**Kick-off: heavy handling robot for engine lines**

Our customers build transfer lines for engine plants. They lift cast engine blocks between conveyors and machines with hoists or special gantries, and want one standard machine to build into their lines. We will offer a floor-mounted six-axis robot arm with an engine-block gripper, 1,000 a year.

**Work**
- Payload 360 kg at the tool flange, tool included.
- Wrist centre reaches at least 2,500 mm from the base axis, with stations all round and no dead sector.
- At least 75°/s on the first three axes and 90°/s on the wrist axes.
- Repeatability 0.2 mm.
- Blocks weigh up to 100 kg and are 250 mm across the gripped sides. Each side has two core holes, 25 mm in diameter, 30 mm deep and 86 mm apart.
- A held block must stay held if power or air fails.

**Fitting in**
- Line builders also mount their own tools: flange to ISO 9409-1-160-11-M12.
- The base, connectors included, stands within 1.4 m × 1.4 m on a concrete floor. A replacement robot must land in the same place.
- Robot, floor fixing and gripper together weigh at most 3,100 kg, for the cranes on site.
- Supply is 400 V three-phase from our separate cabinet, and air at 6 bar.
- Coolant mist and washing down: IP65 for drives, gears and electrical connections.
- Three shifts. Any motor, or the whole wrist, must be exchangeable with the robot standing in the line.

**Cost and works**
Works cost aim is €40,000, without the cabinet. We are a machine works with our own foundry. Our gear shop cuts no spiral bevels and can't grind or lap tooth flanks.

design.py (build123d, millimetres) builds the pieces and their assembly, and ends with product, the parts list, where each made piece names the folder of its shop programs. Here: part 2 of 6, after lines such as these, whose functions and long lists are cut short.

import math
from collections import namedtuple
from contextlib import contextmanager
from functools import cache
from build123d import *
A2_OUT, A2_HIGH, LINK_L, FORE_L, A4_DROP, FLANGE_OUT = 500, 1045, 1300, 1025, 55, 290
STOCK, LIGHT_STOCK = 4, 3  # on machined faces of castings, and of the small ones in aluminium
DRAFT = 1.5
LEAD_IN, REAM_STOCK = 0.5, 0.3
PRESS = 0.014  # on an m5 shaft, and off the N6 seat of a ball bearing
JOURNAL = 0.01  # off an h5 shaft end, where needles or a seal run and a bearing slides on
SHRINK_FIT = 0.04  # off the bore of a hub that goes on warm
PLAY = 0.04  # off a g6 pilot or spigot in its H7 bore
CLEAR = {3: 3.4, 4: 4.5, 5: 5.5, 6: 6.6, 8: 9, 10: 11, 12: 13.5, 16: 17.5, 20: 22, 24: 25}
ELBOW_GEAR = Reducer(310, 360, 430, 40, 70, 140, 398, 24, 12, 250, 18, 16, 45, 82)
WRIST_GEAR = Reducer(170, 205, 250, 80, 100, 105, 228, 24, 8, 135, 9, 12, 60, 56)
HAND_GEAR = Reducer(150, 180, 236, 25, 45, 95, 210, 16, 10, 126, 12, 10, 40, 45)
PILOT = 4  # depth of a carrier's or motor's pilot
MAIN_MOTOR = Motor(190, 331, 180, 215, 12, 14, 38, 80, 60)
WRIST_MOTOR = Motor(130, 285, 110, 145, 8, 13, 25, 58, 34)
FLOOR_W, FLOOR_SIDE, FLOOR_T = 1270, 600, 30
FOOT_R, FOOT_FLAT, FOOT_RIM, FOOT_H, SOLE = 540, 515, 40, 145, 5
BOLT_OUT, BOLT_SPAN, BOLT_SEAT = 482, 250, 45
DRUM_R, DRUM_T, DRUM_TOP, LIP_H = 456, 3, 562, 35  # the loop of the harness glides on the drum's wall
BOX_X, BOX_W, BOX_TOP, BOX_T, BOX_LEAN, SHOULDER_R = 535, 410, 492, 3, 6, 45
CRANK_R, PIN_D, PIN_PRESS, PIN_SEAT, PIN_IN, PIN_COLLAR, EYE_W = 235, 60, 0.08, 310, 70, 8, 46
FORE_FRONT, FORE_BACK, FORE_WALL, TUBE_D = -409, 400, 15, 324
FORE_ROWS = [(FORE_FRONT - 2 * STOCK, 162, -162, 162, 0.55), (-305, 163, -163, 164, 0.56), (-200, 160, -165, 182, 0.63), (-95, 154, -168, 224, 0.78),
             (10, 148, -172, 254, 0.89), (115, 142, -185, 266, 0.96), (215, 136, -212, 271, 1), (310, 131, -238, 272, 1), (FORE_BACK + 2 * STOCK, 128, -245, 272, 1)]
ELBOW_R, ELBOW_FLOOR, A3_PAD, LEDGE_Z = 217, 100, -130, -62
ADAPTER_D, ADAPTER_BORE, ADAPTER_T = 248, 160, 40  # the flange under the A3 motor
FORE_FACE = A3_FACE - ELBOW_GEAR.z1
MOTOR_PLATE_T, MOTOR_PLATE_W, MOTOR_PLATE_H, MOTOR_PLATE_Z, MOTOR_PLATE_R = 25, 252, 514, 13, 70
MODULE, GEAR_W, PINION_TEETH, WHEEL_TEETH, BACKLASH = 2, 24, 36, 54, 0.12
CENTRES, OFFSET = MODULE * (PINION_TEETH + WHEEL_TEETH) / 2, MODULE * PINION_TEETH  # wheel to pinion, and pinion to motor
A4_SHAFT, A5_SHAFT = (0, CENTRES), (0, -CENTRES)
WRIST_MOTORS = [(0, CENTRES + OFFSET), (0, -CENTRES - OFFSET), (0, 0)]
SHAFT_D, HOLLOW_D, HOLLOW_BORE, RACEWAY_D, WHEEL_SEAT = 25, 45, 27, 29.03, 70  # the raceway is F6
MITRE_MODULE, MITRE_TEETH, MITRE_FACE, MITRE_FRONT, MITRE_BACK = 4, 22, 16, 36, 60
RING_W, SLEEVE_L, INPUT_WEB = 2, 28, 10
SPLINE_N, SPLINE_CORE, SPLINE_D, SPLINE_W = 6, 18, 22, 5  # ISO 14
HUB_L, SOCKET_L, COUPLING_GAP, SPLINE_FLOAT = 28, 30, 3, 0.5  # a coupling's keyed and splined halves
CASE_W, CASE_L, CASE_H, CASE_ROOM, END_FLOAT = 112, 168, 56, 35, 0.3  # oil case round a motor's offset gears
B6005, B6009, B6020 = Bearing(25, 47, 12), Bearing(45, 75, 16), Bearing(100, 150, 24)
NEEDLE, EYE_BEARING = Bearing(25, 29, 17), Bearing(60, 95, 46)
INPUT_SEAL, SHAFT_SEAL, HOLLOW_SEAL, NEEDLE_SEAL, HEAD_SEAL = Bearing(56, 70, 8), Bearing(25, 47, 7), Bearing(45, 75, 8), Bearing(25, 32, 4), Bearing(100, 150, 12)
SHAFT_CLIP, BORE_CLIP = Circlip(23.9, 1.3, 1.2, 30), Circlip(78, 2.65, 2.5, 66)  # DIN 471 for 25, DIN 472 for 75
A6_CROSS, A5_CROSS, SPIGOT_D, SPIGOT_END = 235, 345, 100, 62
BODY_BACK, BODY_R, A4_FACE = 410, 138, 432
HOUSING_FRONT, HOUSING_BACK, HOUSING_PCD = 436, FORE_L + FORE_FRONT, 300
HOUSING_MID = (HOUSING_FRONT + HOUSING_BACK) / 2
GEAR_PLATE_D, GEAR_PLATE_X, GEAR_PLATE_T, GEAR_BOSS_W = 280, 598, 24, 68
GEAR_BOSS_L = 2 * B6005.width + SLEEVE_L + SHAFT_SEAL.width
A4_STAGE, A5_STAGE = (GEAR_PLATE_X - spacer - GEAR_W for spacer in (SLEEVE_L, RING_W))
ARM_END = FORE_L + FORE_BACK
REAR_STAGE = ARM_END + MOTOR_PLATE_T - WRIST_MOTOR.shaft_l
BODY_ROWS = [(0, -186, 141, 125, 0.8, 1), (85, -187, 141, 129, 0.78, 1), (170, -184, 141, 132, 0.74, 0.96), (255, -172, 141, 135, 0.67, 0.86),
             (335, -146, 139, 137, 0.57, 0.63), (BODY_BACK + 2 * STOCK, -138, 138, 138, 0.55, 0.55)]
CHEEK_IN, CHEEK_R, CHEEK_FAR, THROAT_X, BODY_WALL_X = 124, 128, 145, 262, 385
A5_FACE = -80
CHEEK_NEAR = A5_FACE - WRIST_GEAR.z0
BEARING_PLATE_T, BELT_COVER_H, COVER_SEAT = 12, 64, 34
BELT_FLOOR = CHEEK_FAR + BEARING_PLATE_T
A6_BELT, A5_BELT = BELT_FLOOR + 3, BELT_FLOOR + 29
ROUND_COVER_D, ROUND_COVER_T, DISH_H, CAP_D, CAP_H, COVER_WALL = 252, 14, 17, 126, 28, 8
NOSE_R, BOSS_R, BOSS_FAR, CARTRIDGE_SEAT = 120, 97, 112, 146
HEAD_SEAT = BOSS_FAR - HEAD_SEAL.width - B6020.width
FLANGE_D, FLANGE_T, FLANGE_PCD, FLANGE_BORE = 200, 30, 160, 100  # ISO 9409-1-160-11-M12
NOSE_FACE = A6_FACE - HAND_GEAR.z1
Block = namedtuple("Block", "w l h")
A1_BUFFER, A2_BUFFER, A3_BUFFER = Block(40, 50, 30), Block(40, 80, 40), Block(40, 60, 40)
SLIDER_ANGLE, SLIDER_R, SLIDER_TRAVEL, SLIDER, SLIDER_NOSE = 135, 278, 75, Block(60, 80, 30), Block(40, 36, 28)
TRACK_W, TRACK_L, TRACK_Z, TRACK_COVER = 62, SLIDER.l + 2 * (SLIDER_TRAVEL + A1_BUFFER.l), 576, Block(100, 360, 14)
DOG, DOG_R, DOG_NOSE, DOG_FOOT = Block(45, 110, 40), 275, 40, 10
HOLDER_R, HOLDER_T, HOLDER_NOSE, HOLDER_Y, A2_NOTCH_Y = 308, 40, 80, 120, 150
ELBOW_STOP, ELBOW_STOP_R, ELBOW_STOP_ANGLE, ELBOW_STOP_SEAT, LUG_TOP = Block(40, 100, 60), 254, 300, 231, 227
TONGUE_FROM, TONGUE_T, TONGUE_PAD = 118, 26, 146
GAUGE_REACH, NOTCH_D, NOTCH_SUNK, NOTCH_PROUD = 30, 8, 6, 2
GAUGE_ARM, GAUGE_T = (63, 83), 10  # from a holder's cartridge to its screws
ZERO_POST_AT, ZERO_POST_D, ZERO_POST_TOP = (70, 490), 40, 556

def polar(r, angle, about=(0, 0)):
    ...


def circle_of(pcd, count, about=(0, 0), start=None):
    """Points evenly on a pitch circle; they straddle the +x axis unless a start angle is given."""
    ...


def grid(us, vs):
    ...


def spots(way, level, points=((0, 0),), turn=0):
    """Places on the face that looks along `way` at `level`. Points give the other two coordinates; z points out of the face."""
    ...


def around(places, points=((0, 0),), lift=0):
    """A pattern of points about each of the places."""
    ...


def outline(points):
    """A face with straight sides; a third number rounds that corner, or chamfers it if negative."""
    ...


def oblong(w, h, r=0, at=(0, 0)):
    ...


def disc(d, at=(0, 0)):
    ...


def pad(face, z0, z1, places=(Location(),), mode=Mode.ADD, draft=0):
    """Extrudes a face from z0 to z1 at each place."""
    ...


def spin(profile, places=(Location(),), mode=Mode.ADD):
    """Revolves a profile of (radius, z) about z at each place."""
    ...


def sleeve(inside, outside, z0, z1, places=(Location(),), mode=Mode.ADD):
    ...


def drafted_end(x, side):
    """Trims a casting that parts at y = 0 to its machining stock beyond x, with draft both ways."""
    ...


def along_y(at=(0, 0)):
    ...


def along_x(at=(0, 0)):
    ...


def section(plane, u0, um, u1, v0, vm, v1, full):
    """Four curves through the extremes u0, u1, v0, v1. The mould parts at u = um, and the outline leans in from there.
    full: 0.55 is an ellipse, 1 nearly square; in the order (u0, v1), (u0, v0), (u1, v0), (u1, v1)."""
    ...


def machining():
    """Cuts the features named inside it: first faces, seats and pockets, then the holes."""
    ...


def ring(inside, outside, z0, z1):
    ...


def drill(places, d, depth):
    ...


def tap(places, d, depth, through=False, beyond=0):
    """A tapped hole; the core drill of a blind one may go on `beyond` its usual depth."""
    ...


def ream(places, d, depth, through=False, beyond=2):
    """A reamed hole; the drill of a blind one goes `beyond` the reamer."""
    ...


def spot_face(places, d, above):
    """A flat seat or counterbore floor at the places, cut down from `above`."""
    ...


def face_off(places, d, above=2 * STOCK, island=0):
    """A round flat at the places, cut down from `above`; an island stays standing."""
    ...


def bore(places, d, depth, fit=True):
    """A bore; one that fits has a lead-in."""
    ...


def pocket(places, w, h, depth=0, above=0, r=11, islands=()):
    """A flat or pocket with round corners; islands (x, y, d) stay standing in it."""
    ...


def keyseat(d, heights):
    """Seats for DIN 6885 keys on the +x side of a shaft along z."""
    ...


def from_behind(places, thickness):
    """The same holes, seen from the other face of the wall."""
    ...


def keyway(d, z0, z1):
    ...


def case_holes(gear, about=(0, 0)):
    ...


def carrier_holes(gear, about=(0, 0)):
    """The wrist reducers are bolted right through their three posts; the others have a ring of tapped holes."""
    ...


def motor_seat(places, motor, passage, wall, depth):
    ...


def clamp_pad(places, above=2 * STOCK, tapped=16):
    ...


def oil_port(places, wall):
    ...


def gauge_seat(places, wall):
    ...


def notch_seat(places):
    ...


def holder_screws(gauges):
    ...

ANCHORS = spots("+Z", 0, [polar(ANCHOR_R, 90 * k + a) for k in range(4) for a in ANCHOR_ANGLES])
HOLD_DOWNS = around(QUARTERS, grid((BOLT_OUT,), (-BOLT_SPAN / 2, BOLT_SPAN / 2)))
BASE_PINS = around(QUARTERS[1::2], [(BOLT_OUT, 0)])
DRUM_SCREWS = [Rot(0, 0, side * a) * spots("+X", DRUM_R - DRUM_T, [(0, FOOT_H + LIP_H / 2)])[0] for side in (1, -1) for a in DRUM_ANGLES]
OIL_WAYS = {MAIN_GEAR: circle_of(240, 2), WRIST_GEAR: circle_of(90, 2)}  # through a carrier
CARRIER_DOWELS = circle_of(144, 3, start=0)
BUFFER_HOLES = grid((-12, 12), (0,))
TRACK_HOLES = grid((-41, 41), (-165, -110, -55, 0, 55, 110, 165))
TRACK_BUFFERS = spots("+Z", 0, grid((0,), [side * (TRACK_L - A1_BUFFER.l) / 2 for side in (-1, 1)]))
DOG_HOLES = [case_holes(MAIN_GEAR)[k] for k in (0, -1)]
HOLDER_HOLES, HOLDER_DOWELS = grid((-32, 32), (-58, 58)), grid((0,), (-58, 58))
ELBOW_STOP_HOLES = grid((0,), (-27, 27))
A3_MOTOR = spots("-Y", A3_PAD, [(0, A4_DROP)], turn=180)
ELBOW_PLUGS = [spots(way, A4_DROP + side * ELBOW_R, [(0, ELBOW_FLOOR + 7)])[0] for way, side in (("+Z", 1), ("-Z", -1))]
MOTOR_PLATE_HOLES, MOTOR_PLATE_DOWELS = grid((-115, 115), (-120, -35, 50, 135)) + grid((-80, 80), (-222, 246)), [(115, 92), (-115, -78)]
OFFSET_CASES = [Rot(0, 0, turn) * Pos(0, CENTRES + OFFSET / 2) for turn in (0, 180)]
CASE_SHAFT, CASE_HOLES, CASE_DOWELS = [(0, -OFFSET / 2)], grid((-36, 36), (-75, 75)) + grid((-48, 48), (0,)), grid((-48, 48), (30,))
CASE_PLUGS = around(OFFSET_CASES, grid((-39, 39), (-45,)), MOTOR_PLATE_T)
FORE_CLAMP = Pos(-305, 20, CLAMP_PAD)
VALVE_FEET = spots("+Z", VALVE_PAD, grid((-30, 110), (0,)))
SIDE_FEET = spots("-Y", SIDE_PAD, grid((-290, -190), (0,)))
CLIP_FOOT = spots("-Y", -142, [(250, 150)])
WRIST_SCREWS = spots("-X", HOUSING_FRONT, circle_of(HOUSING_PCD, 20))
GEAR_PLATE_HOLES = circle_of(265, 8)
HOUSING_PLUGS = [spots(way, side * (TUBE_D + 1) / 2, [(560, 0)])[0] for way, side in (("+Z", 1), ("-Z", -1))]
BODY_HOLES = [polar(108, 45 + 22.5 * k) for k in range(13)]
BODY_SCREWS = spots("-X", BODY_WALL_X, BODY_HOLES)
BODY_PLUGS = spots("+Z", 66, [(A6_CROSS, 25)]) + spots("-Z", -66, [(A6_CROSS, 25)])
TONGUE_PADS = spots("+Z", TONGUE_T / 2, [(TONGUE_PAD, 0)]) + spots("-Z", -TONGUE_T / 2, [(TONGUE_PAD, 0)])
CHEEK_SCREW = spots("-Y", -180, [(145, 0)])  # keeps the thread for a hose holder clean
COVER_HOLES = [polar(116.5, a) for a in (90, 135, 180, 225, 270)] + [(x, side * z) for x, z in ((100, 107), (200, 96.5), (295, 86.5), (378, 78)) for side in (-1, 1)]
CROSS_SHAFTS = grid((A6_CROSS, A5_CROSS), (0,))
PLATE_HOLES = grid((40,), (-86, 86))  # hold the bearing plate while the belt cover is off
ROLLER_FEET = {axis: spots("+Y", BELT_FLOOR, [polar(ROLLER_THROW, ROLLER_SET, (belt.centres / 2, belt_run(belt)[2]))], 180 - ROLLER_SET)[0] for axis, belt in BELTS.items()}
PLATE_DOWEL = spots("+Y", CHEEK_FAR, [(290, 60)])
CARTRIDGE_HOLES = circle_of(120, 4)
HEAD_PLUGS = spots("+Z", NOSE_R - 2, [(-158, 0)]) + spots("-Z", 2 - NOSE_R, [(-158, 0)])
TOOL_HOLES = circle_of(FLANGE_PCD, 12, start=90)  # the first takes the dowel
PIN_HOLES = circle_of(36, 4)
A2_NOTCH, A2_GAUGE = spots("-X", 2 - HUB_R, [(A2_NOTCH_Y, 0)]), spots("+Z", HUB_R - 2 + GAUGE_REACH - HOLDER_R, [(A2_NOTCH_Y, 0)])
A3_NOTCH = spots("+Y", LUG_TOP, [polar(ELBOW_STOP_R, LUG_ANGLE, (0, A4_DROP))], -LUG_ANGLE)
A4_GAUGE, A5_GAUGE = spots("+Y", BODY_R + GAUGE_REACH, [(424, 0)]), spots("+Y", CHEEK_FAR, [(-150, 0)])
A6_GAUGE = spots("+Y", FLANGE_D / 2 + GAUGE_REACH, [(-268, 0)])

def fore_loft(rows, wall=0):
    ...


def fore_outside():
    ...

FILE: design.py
@cache
def fore_rooms():
    with BuildPart() as rooms:
        add(fore_loft(FORE_ROWS, FORE_WALL))
        pad(oblong(400, 700), FORE_FRONT + 35, FORE_BACK - 28, along_x(), Mode.INTERSECT)
        pad(oblong(600, 460, 50, (138, LEDGE_Z + 213)), 104, 190, spots("-Y", 0), Mode.SUBTRACT)
        sleeve(0, 2 * ELBOW_R - 10, ELBOW_FLOOR - FORE_WALL, 190, along_y((0, A4_DROP)), Mode.SUBTRACT)
        spin([(0, -200), (29, -200), (31, A3_PAD - STOCK), (31, ELBOW_FLOOR + 3), (28, 240), (0, 240)], along_y((0, A4_DROP)))
        spin([(0, FORE_FRONT - 94), (132, FORE_FRONT - 90), (132, FORE_FRONT + 60), (0, FORE_FRONT + 60)], along_x())
        add(Solid.make_loft([section(Plane.YZ.offset(x), -102, 0, 102, -217, 0, 243, (1,) * 4) for x in (FORE_BACK - 50, FORE_BACK + 90)]))
    return rooms.part


def make_forearm():
    with BuildPart() as arm:
        add(fore_outside())
        add(fore_rooms(), mode=Mode.SUBTRACT)
        with machining():
            elbow, front = spots("+Y", FORE_FACE, [(0, A4_DROP)]), spots("-X", FORE_FRONT)
            face_off(elbow, 2 * ELBOW_R + 8)
            bore(elbow, ELBOW_GEAR.body, ELBOW_GEAR.length - ELBOW_GEAR.z1 + 2)
            face_off(spots("+Y", ELBOW_FLOOR, [(0, A4_DROP)]), 110)
            bore(spots("+Y", ELBOW_FLOOR, [(0, A4_DROP)]), HOLLOW_SEAL.outside, HOLLOW_SEAL.width)
            pocket(around(A3_NOTCH, [(-4, 0)]), 80, 230, above=6)
            notch_seat(A3_NOTCH)
            tap(around(elbow, case_holes(ELBOW_GEAR)), 12, 33)
            drill(spots("+Y", 22, [(22, -212)]), 20, 44)
            face_off(A3_MOTOR, 262, 24)
            motor_seat(A3_MOTOR, MAIN_MOTOR, 70, 30, 19)
            face_off(SIDE_FEET + CLIP_FOOT, 44)
            tap(SIDE_FEET + CLIP_FOOT, 8, 16)
            face_off(front, TUBE_D + 20)
            bore(front, GEAR_PLATE_D, 7)
            tap(around(front, circle_of(HOUSING_PCD, 20)), 10, 24)
            pocket(spots("+X", FORE_BACK, [(0, MOTOR_PLATE_Z)]), 280, 540, above=2 * STOCK)
            tap(spots("+X", FORE_BACK, MOTOR_PLATE_HOLES), 8, 18)
            ream(spots("+X", FORE_BACK, MOTOR_PLATE_DOWELS), 10, 11)
            clamp_pad([FORE_CLAMP], tapped=18)
            face_off(VALVE_FEET, 44)
            tap(VALVE_FEET, 8, 16)
            spot_face(ELBOW_PLUGS, 28, 12)
            tap(ELBOW_PLUGS, 18, 16, beyond=32)
    return arm.part


@cache
def housing_outside():
    with BuildPart() as housing:
        spin([(0, HOUSING_FRONT - 3), (TUBE_D / 2 - 1, HOUSING_FRONT - 3), (TUBE_D / 2 + 1, HOUSING_MID), (TUBE_D / 2 - 1, HOUSING_BACK + 3), (0, HOUSING_BACK + 3)], along_x())
    return housing.part


@cache
def housing_rooms():
    step = A4_FACE + WRIST_GEAR.z0 + STOCK
    with BuildPart() as rooms:
        spin([(0, HOUSING_FRONT - 60), (96, HOUSING_FRONT - 60), (99, HOUSING_FRONT), (99, step), (122, step, 4), (122, HOUSING_BACK), (119, HOUSING_BACK + 60), (0, HOUSING_BACK + 60)], along_x())
        sleeve(0, OFFSET + 12, A4_STAGE - STOCK, HOUSING_BACK - 8, spots("+X", 0, [A4_SHAFT, A5_SHAFT]))  # room for the pinions
    return rooms.part


def make_wrist_housing():
    with BuildPart() as housing:
        add(housing_outside())
        add(housing_rooms(), mode=Mode.SUBTRACT)
        with machining():
            back, front, seat = spots("+X", HOUSING_BACK), spots("-X", HOUSING_FRONT), A4_FACE + WRIST_GEAR.z0
            half = (HOUSING_BACK - HOUSING_FRONT) / 2
            face_off(back, TUBE_D + 20)
            bore(back, GEAR_PLATE_D, HOUSING_BACK - GEAR_PLATE_X)
            bore(back, WRIST_GEAR.flange + 2, HOUSING_BACK - seat, fit=False)
            tap(spots("+X", seat, case_holes(WRIST_GEAR)), 8, 18)
            tap(spots("+X", GEAR_PLATE_X, GEAR_PLATE_HOLES), 6, 14)
            drill(spots("+X", HOUSING_BACK, circle_of(HOUSING_PCD, 20)), CLEAR[10], half)
            face_off(front, TUBE_D + 20)
            bore(front, WRIST_GEAR.body, seat - HOUSING_FRONT + 1)
            drill(WRIST_SCREWS, CLEAR[10], half)
            tap(HOUSING_PLUGS, 18, 35, through=True)
            pocket(around(A4_GAUGE, [(48, 0)], -GAUGE_T), 110, 30, above=8)
            tap(around(holder_screws(A4_GAUGE), lift=-GAUGE_T), 6, 12)
    return housing.part


def cover_outline(inset=0):
    """The oblong side of the wrist, round about A5 and blunt behind the cross shafts."""
    r, back, slope = CHEEK_R - 2 - inset, BODY_BACK - 4 - inset, math.radians(6)
    half = (r - back * math.sin(slope)) / math.cos(slope)
    with BuildSketch() as side:
        with BuildLine():
            ThreePointArc(polar(r, 84), (-r, 0), polar(r, -84))
            FilletPolyline(polar(r, -84), (back, -half), (back, half), polar(r, 84), radius=max(30 - inset, 12))
        make_face()
    return side.face()


@cache
def body_outside():
    with BuildPart() as body:
        add(Solid.make_loft([section(Plane.YZ.offset(x), near, 0, far, -half, 0, half, (a, a, b, b)) for x, near, far, half, a, b in BODY_ROWS]))
        drafted_end(BODY_BACK, 1)
        spin([(0, CHEEK_NEAR - STOCK), (CHEEK_R - 1, CHEEK_NEAR - STOCK), (CHEEK_R + 3, 0), (0, 0)], along_y())
        pad(cover_outline(-4), 0, CHEEK_FAR + STOCK, along_y(), draft=DRAFT)
        pad(oblong(60, 44, 18, (10, 0)), -CHEEK_FAR, STOCK, A5_GAUGE, draft=DRAFT)  # ear of the A5 gauge
    return body.part


@cache
def body_rooms():
    with BuildPart() as rooms:
        pad(oblong(THROAT_X + 190, 2 * CHEEK_IN, 24, (THROAT_X / 2 - 95, 0)), -190, 190)  # between the cheeks
        spin([(0, THROAT_X - 30), (121, THROAT_X - 30), (121, BODY_WALL_X - 2, 3), (0, BODY_WALL_X - 2)], along_x())
        pad(oblong(300, 122, 60, (A6_CROSS - 61 + 150, 0)), -62, 140, along_y(), Mode.SUBTRACT)  # gear case
        pad(oblong(80, TONGUE_T, 5, (TONGUE_FROM + 40, 0)), -30, 30, along_y(), Mode.SUBTRACT)
        spin([(0, -12), (19, -12), (17, 0), (0, 0)], BODY_PLUGS, Mode.SUBTRACT)
        spin([(0, A6_CROSS + 10), (46, A6_CROSS + 10), (52, A6_CROSS + 25), (52, BODY_WALL_X), (46, BODY_WALL_X + 5), (46, BODY_BACK + 70), (0, BODY_BACK + 72)], along_x())
        for x, _ in CROSS_SHAFTS:
            spin([(0, -20), (30, -20), (50, 0), (50, SPIGOT_END), (46, SPIGOT_END + 4), (46, CHEEK_FAR + STOCK), (44.5, 200), (0, 200)], along_y((x, 0)))
        spin([(0, -230), (97, -230), (99, CHEEK_NEAR - STOCK), (99, -100), (46, -100), (46, CHEEK_FAR + STOCK), (44.5, 200), (0, 200)], along_y())
    return rooms.part


def make_wrist_body():
    with BuildPart() as body:
        add(body_outside())
        add(body_rooms(), mode=Mode.SUBTRACT)
        with machining():
            near, back = spots("-Y", CHEEK_NEAR), spots("+X", BODY_BACK)
            pocket(spots("+Y", CHEEK_FAR, [(120, 0)]), 600, 280, above=2 * STOCK)
            bore(spots("+Y", CHEEK_FAR), SPIGOT_D, CHEEK_FAR - CHEEK_IN + 1)
            bore(spots("+Y", CHEEK_FAR, CROSS_SHAFTS), SPIGOT_D, CHEEK_FAR - SPIGOT_END + 1, fit=False)
            ream(PLATE_DOWEL, 8, 10)
            tap(spots("+Y", CHEEK_FAR, COVER_HOLES + PLATE_HOLES), 8, 16)
            face_off(near, 2 * CHEEK_R + 2, 32)
            bore(near, WRIST_GEAR.body, -CHEEK_NEAR - CHEEK_IN + 1)
            tap(around(near, case_holes(WRIST_GEAR)), 8, 18)
            face_off(back, 2 * BODY_R + 60)
            bore(back, SPIGOT_D, BODY_BACK - BODY_WALL_X + 1)
            drill(from_behind(BODY_SCREWS, BODY_BACK - BODY_WALL_X), CLEAR[12], 28)
            spot_face(BODY_SCREWS, 22, 4)
            tap(A5_GAUGE, 8, CHEEK_FAR - CHEEK_IN, through=True)
            tap(TONGUE_PADS[:1], 8, TONGUE_T, through=True)
            tap(BODY_PLUGS, 18, 18, through=True)
            spot_face(CHEEK_SCREW, 22, 10)
            tap(CHEEK_SCREW, 8, 18)
    return body.part


@cache
def head_outside():
    with BuildPart() as head:
        spin([(0, A5_FACE - PILOT - STOCK), (BOSS_R - 2, A5_FACE - PILOT - STOCK), (BOSS_R + 1, 0), (BOSS_R - 2, BOSS_FAR + STOCK), (0, BOSS_FAR + STOCK)], along_y())
        spin([(0, 50), (70, 50), (76, 98, 20), (NOSE_R, 135, 20), (NOSE_R, NOSE_FACE + 8), (0, NOSE_FACE + 8)], spots("-X", 0))
        drafted_end(-NOSE_FACE, -1)
        pad(oblong(56, 36, 8, (-NOSE_FACE + 26, 0)), 100, NOSE_R + 3, along_y(), draft=3)  # seat of the A6 gauge
    return head.part


@cache
def head_rooms():
    with BuildPart() as rooms:
        spin([(0, -54), (62, -54, 12), (62, HEAD_SEAT - 2), (71, HEAD_SEAT + 6), (71, BOSS_FAR + STOCK), (69, 180), (0, 180)], along_y())
        spin([(0, 30), (46, 30), (46, CARTRIDGE_SEAT + STOCK), (86, CARTRIDGE_SEAT + STOCK, 4), (86, NOSE_FACE + 70), (0, NOSE_FACE + 73)], spots("-X", 0))
    return rooms.part


def make_tilting_head():
    with BuildPart() as head:
        add(head_outside())
        add(head_rooms(), mode=Mode.SUBTRACT)
        with machining():
            nose, near, far = spots("-X", -NOSE_FACE), spots("-Y", A5_FACE - PILOT), spots("+Y", BOSS_FAR)
            face_off(nose, 2 * NOSE_R + 20)
            bore(nose, HAND_GEAR.body, NOSE_FACE - CARTRIDGE_SEAT)
            bore(spots("-X", -CARTRIDGE_SEAT), SPIGOT_D, 112)
            tap(spots("-X", -CARTRIDGE_SEAT, CARTRIDGE_HOLES), 6, 12)
            tap(around(nose, case_holes(HAND_GEAR)), 10, 20)
            face_off(near, WRIST_GEAR.body + 8, 40)
            bore(near, WRIST_GEAR.face, PILOT)
            bore(near, 32, 36, fit=False)
            tap(spots("-Y", A5_FACE, carrier_holes(WRIST_GEAR)), 12, 22)
            ream(spots("-Y", A5_FACE, CARRIER_DOWELS), 10, 11)
            drill(spots("-Y", A5_FACE, OIL_WAYS[WRIST_GEAR]), 10, 28)
            face_off(far, 2 * BOSS_R + 10)
            bore(far, B6020.outside - PRESS, BOSS_FAR - HEAD_SEAT)
            oil_port(HEAD_PLUGS, 30)
            pocket(around(A5_GAUGE, lift=-GAUGE_REACH), 24, 96, above=10)
            notch_seat(around(A5_GAUGE, lift=-GAUGE_REACH))
            pocket(around(A6_GAUGE, [(75, 0)], -GAUGE_T), 84, 48, above=6)
            tap(around(holder_screws(A6_GAUGE), lift=-GAUGE_T), 6, 12)
    return head.part


SPIGOTS = [(0, 0), *CROSS_SHAFTS]


@cache
def bearing_plate_outside():
    with BuildPart() as plate:
        pad(cover_outline(), BELT_FLOOR + 3, CHEEK_FAR - 3, along_y(), draft=DRAFT)
        for at, r in zip(SPIGOTS, (SPIGOT_D / 2 + 2, 33, 33)):
            spin([(0, SPIGOT_END - 3), (r, SPIGOT_END - 3), (r + 2, CHEEK_FAR), (0, CHEEK_FAR)], along_y(at))
    return plate.part


@cache
def bearing_plate_rooms():
    with BuildPart() as rooms:
        for at, r in zip(SPIGOTS, (31, 17, 17)):
            spin([(0, SPIGOT_END - 40), (r - 1, SPIGOT_END - 40), (r, SPIGOT_END - 3), (r, BELT_FLOOR + 3), (r - 1, BELT_FLOOR + 30), (0, BELT_FLOOR + 30)], along_y(at))
    return rooms.part


@cache
def belt_cover_outside():
    """z = 0 is the face that lies on the bearing plate."""
    with BuildPart() as cover:
        pad(cover_outline(), -3, BELT_COVER_H, draft=3)
        fillet(cover.faces().sort_by(Axis.Z)[-1].edges(), 18)
    return cover.part


@cache
def belt_cover_rooms():
    with BuildPart() as rooms:
        pad(cover_outline(16), -33, BELT_COVER_H - 8, draft=2)
        fillet(rooms.faces().sort_by(Axis.Z)[-1].edges(), 5)
        pad(disc(100, (A5_CROSS, 0)), -33, BELT_COVER_H - 9, draft=2)
    return rooms.part


def make_belt_cover():
    with BuildPart() as cover:
        add(belt_cover_outside())
        add(belt_cover_rooms(), mode=Mode.SUBTRACT)
        with machining():
            pocket(spots("-Z", 0, [(140, 0)]), 560, 280, above=2 * STOCK)
            spot_face(spots("+Z", COVER_SEAT, COVER_HOLES), 17, BELT_COVER_H - COVER_SEAT)
            drill(spots("+Z", COVER_SEAT, COVER_HOLES), CLEAR[8], COVER_SEAT)
    return cover.part


def make_bearing_plate():
    """Carries both cross shafts, the hollow shaft and the head's far bearing."""
    with BuildPart() as plate:
        add(bearing_plate_outside())
        add(bearing_plate_rooms(), mode=Mode.SUBTRACT)
        with machining():
            pocket(spots("+Y", BELT_FLOOR, [(140, 0)]), 560, 280, above=2 * STOCK)
            pocket(spots("-Y", CHEEK_FAR, [(140, 0)]), 560, 280, above=CHEEK_FAR - SPIGOT_END + STOCK, islands=[(x - 140, 0, 76 if x else SPIGOT_D - PLAY) for x, _ in SPIGOTS])
            ream(from_behind(PLATE_DOWEL, 0), 8, 7)
            pocket(spots("-Y", SPIGOT_END, [(165, 0)]), 460, 120, above=2 * STOCK)
            for bearing, seal, at in ((B6009, HOLLOW_SEAL, SPIGOTS[:1]), (B6005, SHAFT_SEAL, CROSS_SHAFTS)):
                for mouths, depth in ((spots("+Y", BELT_FLOOR, at), seal.width + bearing.width), (spots("-Y", SPIGOT_END, at), bearing.width)):
                    bore(mouths, bearing.outside - PRESS, depth)
                    bore(around(mouths, lift=-depth), bearing.outside - 6, 34, fit=False)
            drill(spots("+Y", BELT_FLOOR, COVER_HOLES + PLATE_HOLES), CLEAR[8], BEARING_PLATE_T + STOCK)
            tap(list(ROLLER_FEET.values()), 8, BEARING_PLATE_T + STOCK, through=True)
    return plate.part


@cache
def round_cover_outside():
    """z = 0 is the face that lies on the A5 reducer."""
    rim = ROUND_COVER_D / 2
    with BuildPart() as cover:
        spin([(0, -LIGHT_STOCK), (rim + 0.4, -LIGHT_STOCK), (rim, ROUND_COVER_T, 3), (92, ROUND_COVER_T, 3), (89, DISH_H, 3), (CAP_D / 2 + 0.3, DISH_H, 3), (CAP_D / 2, CAP_H, 6), (0, CAP_H)])
    return cover.part


@cache
def round_cover_rooms():
    recess, cap = WRIST_GEAR.body / 2 - LIGHT_STOCK, CAP_D / 2 - COVER_WALL
    with BuildPart() as rooms:
        spin([(0, -25), (recess - 1, -25), (recess, -LIGHT_STOCK), (recess - 1, DISH_H - COVER_WALL, 3), (cap, DISH_H - COVER_WALL, 5), (cap - 2, CAP_H - COVER_WALL, 3), (0, CAP_H - COVER_WALL)])
    return rooms.part


def make_round_cover():
    with BuildPart() as cover:
        add(round_cover_outside())
        add(round_cover_rooms(), mode=Mode.SUBTRACT)
        with machining():
            face_off(spots("-Z", 0), ROUND_COVER_D + 20)
            bore(spots("-Z", 0), WRIST_GEAR.body + 1, 7)
            spot_face(spots("+Z", 9, case_holes(WRIST_GEAR)), 15, ROUND_COVER_T - 9)
            drill(spots("+Z", 9, case_holes(WRIST_GEAR)), CLEAR[8], 9)
    return cover.part


def shaft_seats(places, depth, relief):
    bore(places, B6005.outside - PRESS, depth)
    bore(around(places, lift=-depth), B6005.outside - 6, relief, fit=False)


@cache
def offset_case_outside():
    """z = 0 is the face that lies on the motor plate."""
    with BuildPart() as case:
        pad(oblong(CASE_W + 2, CASE_L + 2, 18), LIGHT_STOCK, -CASE_H, draft=1.1)
    return case.part


@cache
def offset_case_rooms():
    with BuildPart() as rooms:
        for end in (LIGHT_STOCK - CASE_ROOM, 30):
            pad(oblong(OFFSET + 4, 2 * OFFSET + 4, OFFSET / 2), LIGHT_STOCK, end, draft=2)
        fillet(rooms.faces().sort_by(Axis.Z)[0].edges(), 5)
    return rooms.part


def make_offset_case():
    with BuildPart() as case:
        add(offset_case_outside())
        add(offset_case_rooms(), mode=Mode.SUBTRACT)
        with machining():
            pocket(spots("+Z", 0), CASE_W + 24, CASE_L + 24, above=LIGHT_STOCK)
            pocket(spots("+Z", 0), OFFSET + 10, 2 * OFFSET + 10, CASE_ROOM, r=OFFSET / 2 + 4)
            shaft_seats(spots("+Z", -CASE_ROOM, CASE_SHAFT), B6005.width, 3)
            ream(spots("+Z", 0, CASE_DOWELS), 8, 9)
            bore(spots("-Z", -CASE_H, CASE_SHAFT), SHAFT_SEAL.outside, SHAFT_SEAL.width)
            spot_face(spots("-Z", 8 - CASE_H, CASE_HOLES), 11, 8)
            drill(spots("-Z", 8 - CASE_H, CASE_HOLES), CLEAR[6], CASE_H - 8)
    return case.part


@cache
def gear_plate_casting():
    rim = GEAR_PLATE_D / 2 + LIGHT_STOCK
    with BuildPart() as plate:
        spin([(0, -LIGHT_STOCK), (rim + 1, -LIGHT_STOCK), (rim, GEAR_PLATE_T), (0, GEAR_PLATE_T)])
        pad(oblong(GEAR_BOSS_W, 2 * CENTRES + GEAR_BOSS_W, GEAR_BOSS_W / 2 - 1), GEAR_PLATE_T, GEAR_BOSS_L + LIGHT_STOCK, draft=DRAFT)
        fillet(plate.faces().filter_by(Plane.XY).sort_by(Axis.Z)[1].inner_wires()[0].edges(), 5)
    return plate.part


def make_gear_plate():
    """Closes the wrist's oil room, and carries its three input shafts."""
    shafts = [A4_SHAFT, A5_SHAFT, (0, 0)]
    with BuildPart() as plate:
        add(gear_plate_casting())
        with machining():
            face_off(spots("-Z", 0), GEAR_PLATE_D + 20)
            face_off(spots("-Z", GEAR_PLATE_T + 1), GEAR_PLATE_D + 40, GEAR_PLATE_T + 1, GEAR_PLATE_D - PLAY)
            bore(spots("-Z", 0, shafts), B6005.outside - PRESS, B6005.width)
            drill(spots("-Z", 0, GEAR_PLATE_HOLES), CLEAR[6], GEAR_PLATE_T - 8)
            pocket(spots("+Z", GEAR_BOSS_L), GEAR_BOSS_W + 24, GEAR_PLATE_D, above=LIGHT_STOCK)
            shaft_seats(spots("+Z", GEAR_BOSS_L, shafts), SHAFT_SEAL.width + B6005.width, SLEEVE_L + 1)
            spot_face(spots("+Z", GEAR_PLATE_T - 8, GEAR_PLATE_HOLES), 11, 8)
    return plate.part


@cache
def motor_flange_casting():
    rim, low, high = ADAPTER_D / 2, -PILOT - LIGHT_STOCK, ADAPTER_T + LIGHT_STOCK
    with BuildPart() as flange:
        spin([(ADAPTER_BORE / 2 + 2, low), (rim - 0.5, low), (rim + 0.5, high), (ADAPTER_BORE / 2, high)])
    return flange.part


def make_motor_flange():
    with BuildPart() as flange:
        add(motor_flange_casting())
        with machining():
            face_off(spots("+Z", ADAPTER_T), ADAPTER_D + 20)
            bore(spots("+Z", ADAPTER_T), MAIN_MOTOR.pilot, PILOT + 0.5)
            drill(spots("+Z", ADAPTER_T, circle_of(MAIN_MOTOR.pcd, 4)), CLEAR[12], ADAPTER_T)
            face_off(spots("-Z", -PILOT), ADAPTER_D + 20)
            face_off(spots("-Z", 0), ADAPTER_D + 20, PILOT, MAIN_MOTOR.pilot - PLAY)
    return flange.part

# ======================================================================== Plates
def floor_outline():
    return outline([(FLOOR_W / 2 * c - k * FLOOR_SIDE / 2 * s, FLOOR_W / 2 * s + k * FLOOR_SIDE / 2 * c) for c, s in ((1, 0), (0, 1), (-1, 0), (0, -1)) for k in (-1, 1)])


def make_floor_plate():
    with BuildPart() as plate:
        pad(floor_outline(), -FLOOR_T, 0)
        with machining():
            drill(ANCHORS, CLEAR[20], FLOOR_T)
            tap(HOLD_DOWNS, 24, FLOOR_T, through=True)
            ream(BASE_PINS, 20, FLOOR_T, through=True)
    return plate.part


def motor_plate_outline():
    return oblong(MOTOR_PLATE_W, MOTOR_PLATE_H, MOTOR_PLATE_R, (0, MOTOR_PLATE_Z))


def make_motor_plate():
    with BuildPart() as plate:
        pad(motor_plate_outline(), 0, MOTOR_PLATE_T)
        with machining():
            motor_seat(spots("+Z", MOTOR_PLATE_T, WRIST_MOTORS[:2]), WRIST_MOTOR, OFFSET + 10, MOTOR_PLATE_T, 15)
            motor_seat(spots("+Z", MOTOR_PLATE_T, WRIST_MOTORS[2:]), WRIST_MOTOR, 50, MOTOR_PLATE_T, 15)
            drill(spots("+Z", MOTOR_PLATE_T, MOTOR_PLATE_HOLES), CLEAR[8], MOTOR_PLATE_T)
            tap(CASE_PLUGS, 18, MOTOR_PLATE_T, through=True)
            shaft_seats(from_behind(around(OFFSET_CASES, CASE_SHAFT), 0), B6005.width + END_FLOAT, 2)
            tap(from_behind(around(OFFSET_CASES, CASE_HOLES), 0), 6, 14)
            ream(from_behind(around(OFFSET_CASES, CASE_DOWELS), 0), 8, 9)
            ream(spots("-Z", 0, MOTOR_PLATE_DOWELS), 10, 11)
    return plate.part


# ======================================================================== End stops and gauge holders
HOLDER_BUFFERS = [spots(way, side * HOLDER_NOSE / 2, [(HOLDER_Y, HOLDER_T / 2)], 90)[0] for way, side in (("+Y", 1), ("-Y", -1))]


def holder_outline():
    half = [(-52, 80, 8), (50, 80, 8), (70, HOLDER_NOSE / 2, 12), (HOLDER_Y + A2_BUFFER.l / 2, HOLDER_NOSE / 2)]
    return outline(half + [(x, -y, *r) for x, y, *r in half[::-1]])


def make_buffer_holder():
    """End stop of A2: it reaches over the reducer into the way of the link arm's lugs, and carries the A2 gauge."""
    with BuildPart() as holder:
        pad(holder_outline(), 0, HOLDER_T)
        with machining():
            gauge_seat(A2_GAUGE, A2_GAUGE[0].position.Z)
            drill(spots("-Z", 0, HOLDER_HOLES), CLEAR[16], HOLDER_T)
            ream(spots("-Z", 0, HOLDER_DOWELS), 20, HOLDER_T, through=True)
            tap(around(HOLDER_BUFFERS, BUFFER_HOLES), 6, 12)
    return holder.part


def block(size, x=0, z=0):
    with BuildPart() as bar:
        pad(oblong(size.w, size.l, at=(x, 0)), z, size.h)
    return bar.part


ELBOW_BUFFERS = [spots(way, side * ELBOW_STOP.l / 2, [(0, ELBOW_STOP.h / 2)])[0] for way, side in (("+Y", 1), ("-Y", -1))]
ELBOW_STOP_SCREWS = spots("+Z", ELBOW_STOP.h - 17, ELBOW_STOP_HOLES)


def make_elbow_stop():
    with BuildPart() as stop:
        add(block(ELBOW_STOP))
        with machining():
            spot_face(ELBOW_STOP_SCREWS, 26, 17)
            drill(ELBOW_STOP_SCREWS, CLEAR[16], ELBOW_STOP.h - 17)
            ream(spots("-Z", 0), 20, 27, beyond=0)
            tap(around(ELBOW_BUFFERS, BUFFER_HOLES), 6, 12)
    return stop.part


def make_stop_dog():
    """Lies on the A1 reducer's flange, under two of its screws."""
    with BuildPart() as dog:
        add(block(DOG, x=DOG_R))
        with machining():
            pocket(spots("+Z", DOG_FOOT, grid((DOG_R,), [side * (DOG_NOSE / 2 + 25) for side in (-1, 1)])), DOG.w + 24, 50, above=DOG.h - DOG_FOOT)
            drill(spots("-Z", 0, DOG_HOLES), 16.5, DOG_FOOT)
    return dog.part


def make_stop_slider():
    nose = SLIDER_NOSE
    with BuildPart() as slider:
        add(block(SLIDER, z=-nose.h))
        with machining():
            pocket(spots("-Z", 0, grid((0,), [side * (nose.l / 2 + 18) for side in (-1, 1)])), SLIDER.w + 24, 36, above=nose.h)
            pocket(spots("-Z", 0, grid([side * (nose.w / 2 + 12) for side in (-1, 1)], (0,))), 24, nose.l + 24, above=nose.h)
    return slider.part


def track_cover_outline():
    return (oblong(TRACK_COVER.w, TRACK_COVER.l, 11) - oblong(SLIDER_NOSE.w + 2, TRACK_L - 2 * A1_BUFFER.l, 3)).face()


def make_track_cover():
    with BuildPart() as cover:
        pad(track_cover_outline(), -TRACK_COVER.h, 0)
        with machining():
            spot_face(spots("-Z", -6, TRACK_HOLES), 14, TRACK_COVER.h - 6)
            drill(spots("-Z", -6, TRACK_HOLES), CLEAR[8], 6)
            tap(around(TRACK_BUFFERS, BUFFER_HOLES), 6, TRACK_COVER.h, through=True)
    return cover.part


def gauge_holder_outline():
    return oblong(GAUGE_ARM[1] + 24, 24, 6, (GAUGE_ARM[1] / 2, 0))


def make_gauge_holder():
    """Set to the works' reference, and its screws then sealed."""
    with BuildPart() as holder:
        pad(gauge_holder_outline(), -GAUGE_T, 0)
        with machining():
            tap(spots("+Z", 0), 8, GAUGE_T, through=True)
            drill(holder_screws([Location()]), CLEAR[6], GAUGE_T)
    return holder.part


ZERO_POST_L = ZERO_POST_TOP - BOLT_SEAT


def make_zeroing_post():
    with BuildPart() as post:
        sleeve(0, ZERO_POST_D, 0, ZERO_POST_L)
        with machining():
            tap(spots("-Z", 0), 16, 38)
            notch_seat(spots("+Z", ZERO_POST_L))
    return post.part


# ======================================================================== Turned pieces. A corner (r, z, -c) is chamfered by c.
OUTPUT_T, OUTPUT_BORE = A4_FACE - BODY_BACK, B6009.outside - PRESS
OUTPUT_FLANGE_PROFILE = [(34, B6009.width), (OUTPUT_BORE / 2, B6009.width), (OUTPUT_BORE / 2, -8, -LEAD_IN), ((SPIGOT_D - PLAY) / 2, -8, -1), ((SPIGOT_D - PLAY) / 2, 0), (BODY_R, 0, -1),
                         (BODY_R, OUTPUT_T, -1), (100, OUTPUT_T), (100, OUTPUT_T + PILOT), (WRIST_GEAR.face / 2, OUTPUT_T + PILOT, -LEAD_IN), (WRIST_GEAR.face / 2, OUTPUT_T), (34, OUTPUT_T)]
Groove = namedtuple("Groove", "d floor z width")  # in a shaft or bore of diameter d, from z on
OUTPUT_GROOVES = [Groove(OUTPUT_BORE, BORE_CLIP.groove, -BORE_CLIP.slot, BORE_CLIP.slot)]


def cut_grooves(grooves):
    for d, floor, z, width in grooves:
        sleeve(*sorted((2 * d - floor, floor)), z, z + width, mode=Mode.SUBTRACT)


def make_output_flange():
    with BuildPart() as flange:
        spin(OUTPUT_FLANGE_PROFILE)
        cut_grooves(OUTPUT_GROOVES)
        with machining():
            tap(spots("-Z", 0, carrier_holes(WRIST_GEAR) + BODY_HOLES), 12, OUTPUT_T, through=True)
            ream(spots("+Z", OUTPUT_T, CARRIER_DOWELS), 10, 11, beyond=0)
            notch_seat(spots("+X", BODY_R, [(0, A4_GAUGE[0].position.X - BODY_BACK)]))
    return flange.part


CARTRIDGE_END, CARTRIDGE_R = CARTRIDGE_SEAT + 8, (B6005.outside - PRESS) / 2
CARTRIDGE_PROFILE = [(20, SPIGOT_END + 12), (CARTRIDGE_R, SPIGOT_END + 12), (CARTRIDGE_R, SPIGOT_END, -LEAD_IN), ((SPIGOT_D - PLAY) / 2, SPIGOT_END, -1), ((SPIGOT_D - PLAY) / 2, CARTRIDGE_SEAT),
                     (68, CARTRIDGE_SEAT, -LEAD_IN), (68, CARTRIDGE_END, -LEAD_IN), (CARTRIDGE_R, CARTRIDGE_END, -LEAD_IN), (CARTRIDGE_R, CARTRIDGE_END - 12), (20, CARTRIDGE_END - 12)]


def make_bearing_cartridge():
    with BuildPart() as cartridge:
        spin(CARTRIDGE_PROFILE)
        with machining():
            drill(spots("+Z", CARTRIDGE_END, CARTRIDGE_HOLES), CLEAR[6], CARTRIDGE_END - CARTRIDGE_SEAT)
    return cartridge.part


TOOL_FLANGE_PROFILE = [(0, -FLANGE_T), (HAND_GEAR.face / 2, -FLANGE_T), (HAND_GEAR.face / 2, -FLANGE_T - PILOT, -LEAD_IN), ((FLANGE_D - PLAY) / 2, -FLANGE_T - PILOT, -1),
                       ((FLANGE_D - PLAY) / 2, 0, -1), (FLANGE_BORE / 2, 0, -LEAD_IN), (FLANGE_BORE / 2, -10), (0, -10)]


def make_tool_flange():
    with BuildPart() as flange:
        spin(TOOL_FLANGE_PROFILE)
        with machining():
            spot_face(spots("+Z", -11, carrier_holes(HAND_GEAR)), 18, 11)
            drill(spots("+Z", -11, carrier_holes(HAND_GEAR)), CLEAR[10], FLANGE_T - 11)
            ream(spots("+Z", 0, TOOL_HOLES[:1]), 12, 13, beyond=0)
            tap(spots("+Z", 0, TOOL_HOLES[1:]), 12, 21)
            notch_seat(spots("-X", -FLANGE_D / 2, [(0, -FLANGE_OUT - A6_GAUGE[0].position.X)]))
    return flange.part


PIN_END = PIN_COLLAR + EYE_W
PIVOT_PIN_PROFILE = [(0, -PIN_IN), ((PIN_D + PIN_PRESS) / 2, -PIN_IN, -1), ((PIN_D + PIN_PRESS) / 2, 0), (35, 0), (35, PIN_COLLAR), (PIN_D / 2, PIN_COLLAR), (PIN_D / 2, PIN_END, -1), (0, PIN_END)]


def make_pivot_pin():
    with BuildPart() as pin:
        spin(PIVOT_PIN_PROFILE)
        with machining():
            tap(spots("+Z", PIN_END, PIN_HOLES), 8, 16)
    return pin.part


def retainer_outline():
    return (disc(72) - [disc(CLEAR[8], at) for at in PIN_HOLES]).face()


def make_retaining_plate():
    with BuildPart() as plate:
        pad(retainer_outline(), 0, PIN_COLLAR)
    return plate.part


# ======================================================================== Shafts and gears of the wrist
# seats: the stretch with the press size, for ball bearings; tapped: the end with a draw screw; clips: where circlips lie; seal: in the far end of the bore
Shaft = namedtuple("Shaft", "d start end keys seats collar bore tapped clips seal", defaults=(None, None, 0, None, (), None))
MITRE_KEY, HALF, SEAT_L = (MITRE_FRONT + MITRE_BACK) / 2, GEAR_W / 2, NEEDLE.width + 0.3
FRONT_END, REAR_END = GEAR_PLATE_X + GEAR_BOSS_L + COUPLING_GAP + HUB_L, ARM_END - CASE_H - COUPLING_GAP - HUB_L  # of the stubs between which a connecting shaft lies


def on_two(bearing, start, end):
    """Seats and collar of a shaft whose two bearings span start to end."""
    return (start, end), (start + bearing.width, end - bearing.width)


IN_GEAR_PLATE = on_two(B6005, GEAR_PLATE_X, GEAR_PLATE_X + GEAR_BOSS_L - SHAFT_SEAL.width)
IN_BEARING_PLATE = on_two(B6005, SPIGOT_END, BELT_FLOOR - SHAFT_SEAL.width)
A4_STUB = Shaft(SHAFT_D, A4_STAGE, FRONT_END, (A4_STAGE + HALF, FRONT_END - HUB_L / 2), *IN_GEAR_PLATE)
A5_STUB = Shaft(SHAFT_D, A5_STAGE, FRONT_END, (A5_STAGE + HALF, FRONT_END - HUB_L / 2), *IN_GEAR_PLATE)
OFFSET_STUB = Shaft(SHAFT_D, REAR_END, ARM_END + B6005.width, (REAR_END + HUB_L / 2, REAR_STAGE + HALF), (REAR_STAGE - RING_W - B6005.width, ARM_END + B6005.width), (REAR_STAGE + GEAR_W, ARM_END))
A5_TUBE = Shaft(HOLLOW_D, A5_CROSS + MITRE_FRONT, A5_STAGE + GEAR_W, (A5_CROSS + MITRE_KEY, A5_STAGE + HALF), (BODY_BACK, A5_STAGE), (BODY_BACK + B6009.width, A5_STAGE), HOLLOW_BORE)
A6_LONG = Shaft(SHAFT_D, A6_CROSS + MITRE_FRONT, FRONT_END, (A6_CROSS + MITRE_KEY, FRONT_END - HUB_L / 2), IN_GEAR_PLATE[0],
                clips=(A6_CROSS + MITRE_BACK, A5_TUBE.start - 2, GEAR_PLATE_X - SHAFT_CLIP.t))
A5_THROUGH = Shaft(SHAFT_D, CHEEK_NEAR, A5_BELT + GEAR_W, (CHEEK_NEAR + 16, A5_BELT + HALF), tapped="-Z")
A5_CROSS_SHAFT = Shaft(SHAFT_D, MITRE_FRONT, A5_BELT + GEAR_W, (MITRE_KEY, A5_BELT + HALF), *IN_BEARING_PLATE)
A6_CROSS_SHAFT = Shaft(SHAFT_D, MITRE_FRONT, A6_BELT + GEAR_W, (MITRE_KEY, A6_BELT + HALF), *IN_BEARING_PLATE)
A6_HOLLOW = Shaft(HOLLOW_D, MITRE_FRONT, A6_BELT + GEAR_W, A6_CROSS_SHAFT.keys, *on_two(B6009, SPIGOT_END, BELT_FLOOR - HOLLOW_SEAL.width), HOLLOW_BORE, seal=NEEDLE_SEAL)
A6_INPUT = Shaft(SHAFT_D, MITRE_FRONT, NOSE_FACE, (MITRE_KEY, NOSE_FACE - 16), *on_two(B6005, SPIGOT_END, CARTRIDGE_END), tapped="+Z")


def shaft_steps(shaft):
    """Diameter, start and end of each step."""
    inside = lambda span, z: span and span[0] <= z < span[1]
    levels = sorted({shaft.start, shaft.end, *(shaft.seats or ()), *(shaft.collar or ())})
    return [(shaft.d + (5 if inside(shaft.collar, a) else PRESS if inside(shaft.seats, a) else -JOURNAL), a, b) for a, b in zip(levels, levels[1:])]


def shaft_profile(shaft):
    outside = [(d / 2, z) for d, a, b in shaft_steps(shaft) for z in (a, b)]
    inside = [(0, shaft.end), (0, shaft.start)]
    if shaft.bore:  # each end is bored as a raceway for needles
        race, clear, end = RACEWAY_D / 2, shaft.bore / 2, shaft.end - (shaft.seal.width if shaft.seal else 0)
        mouth = [(shaft.seal.outside / 2, shaft.end, -LEAD_IN), (shaft.seal.outside / 2, end), (race, end)] if shaft.seal else [(race, end, -LEAD_IN)]
        inside = [*mouth, (race, end - SEAT_L), (clear, end - SEAT_L), (clear, shaft.start + SEAT_L), (race, shaft.start + SEAT_L), (race, shaft.start, -LEAD_IN)]
    return [(*outside[0], -LEAD_IN), *outside[1:-1], (*outside[-1], -LEAD_IN), *inside]


def shaft_grooves(shaft):
    return [Groove(shaft.d, SHAFT_CLIP.groove, z - (SHAFT_CLIP.slot - SHAFT_CLIP.t) / 2, SHAFT_CLIP.slot) for z in shaft.clips]


def keyed_shaft(shaft):
    with BuildPart() as part:
        spin(shaft_profile(shaft))
        cut_grooves(shaft_grooves(shaft))
        with machining():
            keyseat(shaft.d, shaft.keys)
            if shaft.tapped:
                tap(spots(shaft.tapped, shaft.end if shaft.tapped == "+Z" else shaft.start), 8, 18)
    return part.part


def make_a4_pinion_shaft():
    return keyed_shaft(A4_STUB)


def make_a5_pinion_shaft():
    return keyed_shaft(A5_STUB)


def make_offset_shaft():
    return keyed_shaft(OFFSET_STUB)


def make_a6_long_shaft():
    return keyed_shaft(A6_LONG)


def make_a5_tube():
    return keyed_shaft(A5_TUBE)


def make_a5_through_shaft():
    return keyed_shaft(A5_THROUGH)


def make_a5_cross_shaft():
    return keyed_shaft(A5_CROSS_SHAFT)


def make_a6_cross_shaft():
    return keyed_shaft(A6_CROSS_SHAFT)


def make_a6_hollow_shaft():
    return keyed_shaft(A6_HOLLOW)


def make_a6_input_shaft():
    return keyed_shaft(A6_INPUT)


# All teeth are straight, and run in oil as cut and hardened: the shop cuts no spiral bevels and grinds or laps no flanks
def half_gap(r, module, teeth):
    """Half the angle of a 20 degree involute tooth gap at radius r, in degrees."""
    pitch_r, pressure = module * teeth / 2, math.radians(20)
    roll = math.acos(min(1, pitch_r * math.cos(pressure) / r))
    return math.degrees((math.pi * module / 2 + BACKLASH) / (2 * pitch_r) + math.tan(roll) - roll - math.tan(pressure) + pressure)


def gear_blank(teeth, d):
    tip, seat = MODULE * (teeth / 2 + 1), (d - SHRINK_FIT) / 2
    return [(seat, 0, -LEAD_IN), (tip, 0, -LEAD_IN), (tip, GEAR_W, -LEAD_IN), (seat, GEAR_W, -LEAD_IN)]


def spur_gear(teeth, d):
    root, tip = MODULE * (teeth / 2 - 1.25), MODULE * (teeth / 2 + 1.15)
    radii = [root + (tip - root) * k / 6 for k in range(7)]
    with BuildPart() as gear:
        spin(gear_blank(teeth, d))
        with BuildSketch(mode=Mode.PRIVATE) as gap:
            with BuildLine():
                left, right = ([polar(r, side * half_gap(r, MODULE, teeth)) for r in radii] for side in (1, -1))
                for flank in (left, right):
                    ThreePointArc(flank[0], flank[2], flank[-1])
                Line(left[0], right[0])
                Line(left[-1], right[-1])
            make_face()
        pad(gap.face(), -1, GEAR_W + 1, [Rot(0, 0, (k + 0.5) * 360 / teeth) for k in range(teeth)], Mode.SUBTRACT)
        keyway(d, 0, GEAR_W)
    return gear.part


def make_pinion():
    return spur_gear(PINION_TEETH, SHAFT_D)


def make_a4_wheel():
    return spur_gear(WHEEL_TEETH, WHEEL_SEAT)


def make_a5_wheel():
    return spur_gear(WHEEL_TEETH, HOLLOW_D)


MITRE_CONE = MITRE_MODULE * MITRE_TEETH / math.sqrt(2)  # apex to pitch circle; the apex is the origin
MITRE_TOE = 1 - MITRE_FACE / MITRE_CONE


def on_back_cone(high, across=0):
    """A point at the heel of a mitre gear's tooth, `high` above the pitch circle."""
    return Vector((MITRE_CONE + high) / math.sqrt(2), across, (MITRE_CONE - high) / math.sqrt(2))


def mitre_blank(d):
    tip, foot = on_back_cone(MITRE_MODULE), on_back_cone(-2 * MITRE_MODULE)
    toe, seat = tip * MITRE_TOE, (d - SHRINK_FIT) / 2
    return [(seat, MITRE_FRONT, -LEAD_IN), (toe.X + toe.Z - MITRE_FRONT, MITRE_FRONT), (toe.X, toe.Z), (tip.X, tip.Z), (foot.X, foot.Z), (32, foot.Z), (32, MITRE_BACK, -1), (seat, MITRE_BACK, -LEAD_IN)]


def mitre_gap():
    """A tooth gap at the heel, after Tredgold: flank, round root, flank."""
    teeth = MITRE_TEETH * math.sqrt(2)
    flanks = []
    for side in (1, -1):
        points = [polar(MITRE_CONE + h * MITRE_MODULE, side * half_gap(MITRE_CONE + h * MITRE_MODULE, MITRE_MODULE, teeth)) for h in (1.2, 0.1, -0.8)]
        flanks.append(Edge.make_three_point_arc(*(on_back_cone(x - MITRE_CONE, y) for x, y in points)))
    return [flanks[0], Edge.make_tangent_arc(flanks[0] @ 1, flanks[0] % 1, flanks[1] @ 1), flanks[1]]


def mitre_gear(d):
    edges = mitre_gap()
    heel = Wire([*edges, Edge.make_line(edges[2] @ 0, edges[0] @ 0)])
    gap = Solid.make_loft([heel.transform_geometry(Matrix([[f, 0, 0, 0], [0, f, 0, 0], [0, 0, f, 0]])) for f in (MITRE_TOE - 0.04, 1.04)], ruled=True)
    with BuildPart() as gear:
        spin(mitre_blank(d))
        add([Rot(0, 0, (k + 0.25) * 360 / MITRE_TEETH) * gap for k in range(MITRE_TEETH)], mode=Mode.SUBTRACT)
        keyway(d, MITRE_FRONT - 1, MITRE_BACK)
    return gear.part


def make_mitre_gear():
    return mitre_gear(SHAFT_D)


def make_hollow_mitre_gear():
    return mitre_gear(HOLLOW_D)


COUPLING_L, HUB_BORE = HUB_L + SOCKET_L, SHAFT_D - SHRINK_FIT
COUPLING_PROFILE = [(HUB_BORE / 2, 0, -LEAD_IN), (22, 0, -1), (22, COUPLING_L, -1), (SPLINE_CORE / 2, COUPLING_L, -4), (SPLINE_CORE / 2, HUB_L), (HUB_BORE / 2, HUB_L)]
COUPLING_GROOVES = [Groove(HUB_BORE, 33, HUB_L - 3.5, 3)]  # run-out of the keyway


def splined(play=0):
    """Section of a connecting shaft, or with no play, of its coupling's bore."""
    with BuildSketch() as section:
        Circle((SPLINE_CORE - play) / 2)
        with PolarLocations(0, SPLINE_N):
            Rectangle(SPLINE_D, SPLINE_W - play, align=(Align.MIN, Align.CENTER))
        Circle((SPLINE_D - play) / 2, mode=Mode.INTERSECT)
    return section.face()


def make_coupling():
    """Keyed and shrunk on its shaft; a connecting shaft plugs into the funnel at its other end."""
    bore_section = splined()
    with BuildPart() as coupling:
        spin(COUPLING_PROFILE)
        cut_grooves(COUPLING_GROOVES)
        keyway(SHAFT_D, 0, HUB_L)
        pad(bore_section, HUB_L, COUPLING_L, mode=Mode.SUBTRACT)
    return coupling.part


# ======================================================================== Sheet metal, each in the frame of its flat
Sheet = namedtuple("Sheet", "flat t bends radius", defaults=(1,))  # a bend is (start, end, angle); its flange lies on the left and folds up, or down if negative; radius: inside, in thicknesses
ROLLED_FROM = 8  # a bend of this radius or more is rolled


def bend_k(radius):
    return 0.38 if radius <= 1 else 0.43 if radius <= 3 else 0.5


def allowance(t, angle=90, radius=1):
    return math.radians(abs(angle)) * t * (radius + bend_k(radius))


def setback(t, radius=1):
    """From a square bend's line to the outside of its flange."""
    return (radius + 1) * t - allowance(t, 90, radius) / 2


def pierced(face, *holes):
    return (face - [disc(d, at) for d, points in holes for at in points]).face()


Crease = namedtuple("Crease", "line length width angle lift move")  # lift: of the bend's axis over the flat; move: folds what lies beyond it


def creases(sheet):
    for a, b, angle in sheet.bends:
        line, width = Plane(Vector(a), Vector(b) - Vector(a), (0, 0, 1)).location, allowance(sheet.t, angle, sheet.radius)
        lift = sheet.t * (sheet.radius + 1 if angle > 0 else -sheet.radius)
        yield Crease(line, math.dist(a, b), width, angle, lift, line * Pos(0, -width / 2, lift) * Rot(angle, 0, 0) * Pos(0, -width / 2, -lift) * line.inverse())


def fold(sheet):
    flat, t, bends = sheet.flat, sheet.t, list(creases(sheet))
    faces = (flat - [bend.line * oblong(bend.length, bend.width, at=(bend.length / 2, 0)) for bend in bends]).faces() if bends else [flat]
    places = [Location() for _ in faces]
    for line, length, width, angle, lift, move in bends:
        parent, child = (next(k for k, face in enumerate(faces) if face.is_inside((line * Pos(length / 2, side * (width / 2 + 0.1))).position)) for side in (-1, 1))
        zone = Solid.revolve(Plane.XZ * oblong(length, t, at=(length / 2, t / 2 - lift)), abs(angle), Axis((0, 0, 0), (angle, 0, 0)))
        add(places[parent] * line * Pos(0, -width / 2, lift) * zone)
        places[child] = places[parent] * move
    for face, place in zip(faces, places):
        pad(face, 0, t, [place])


DRUM_GAP, NOTCH_ANGLE, NOTCH_TOP = 0.1, 26.5, BOX_TOP + 3  # half the seam and half the opening toward the box, in degrees


def drum_shell(side):
    with BuildPart() as shell:
        for start, end, low in ((DRUM_GAP, NOTCH_ANGLE, NOTCH_TOP), (NOTCH_ANGLE, 180 - DRUM_GAP, FOOT_H)):
            wall = Rot(0, 0, side * start) * (Plane.XZ * outline(ring(2 * (DRUM_R - DRUM_T), 2 * DRUM_R, low, DRUM_TOP)))
            revolve(wall, Axis((0, 0, 0), (0, 0, side)), end - start)
        sleeve(0, 7, -1, DRUM_T + 1, DRUM_SCREWS, Mode.SUBTRACT)
    return shell.part


def make_far_drum_shell():
    return drum_shell(1)


def make_near_drum_shell():
    return drum_shell(-1)


BOX_H, BOX_FRONT, CLINCH_D = BOX_TOP - FOOT_H, 413, 8.7
HOOD_HOLES = grid((-(BOX_W / 2 - 20), BOX_W / 2 - 20), (40, 160, 280))  # on the panel: y, height above the box's floor
PANEL_SEAT, PANEL_L, TRAY_FLANGE = Pos(BOX_X, 0, 0) * Rot(0, -BOX_LEAN, 0) * along_x()[0], BOX_H / math.cos(math.radians(BOX_LEAN)), (12, 298)
POWER_AT, TOOL_AT, AIR_AT, EARTH_AT = (-45, 175), (-140, 55), (-95, 55), (-35, 60)
POWER_HOLES = [(POWER_AT[0] + u, POWER_AT[1] + v) for u, v in grid((-16, 16), (-65, 65))]  # size 24B housing
# The sealed box of the resolver board stands on the panel; what follows it is measured from its middle
RESOLVER_AT, RESOLVER_BOX, RESOLVER_WALL, LID_H = (88, 155), Block(180, 280, 65), 4, 35
RESOLVER_FEET, LID_HOLES, GLAND_AT, DATA_AT, BOARD_AT = grid((-55, 55), (-120, 120)), grid((-80, 80), (-130, 130)), (-15, -92), (27, 38), (0, 22)
BOARD_W, BOARD_H, BOARD_T, BOARD_SEAT = 140, 170, 1.6, 12
BOARD_HOLES = grid((5 - BOARD_W / 2, BOARD_W / 2 - 5), (5 - BOARD_H / 2, -14, BOARD_H / 2 - 5))
BUNDLE_GLAND, BUNDLE_ACROSS, BUNDLE_D, LID_SEAT = 40, 46, 16.5, 13


def shifted(points, by):
    return [(u + by[0], v + by[1]) for u, v in points]


DATA_SOCKET = spots("-Y", -RESOLVER_BOX.l / 2, [DATA_AT])[0]
# Places, thread, diameter and height of the box's bosses, and the stretch that is tapped; no hole goes through
BOX_BOSSES = [(LID_HOLES, 6, 18, RESOLVER_BOX.h, RESOLVER_BOX.h - 16, RESOLVER_BOX.h), (RESOLVER_FEET, 6, 14, 16, 0, 12), (shifted(BOARD_HOLES, BOARD_AT), 3, 7, BOARD_SEAT, 4, BOARD_SEAT)]
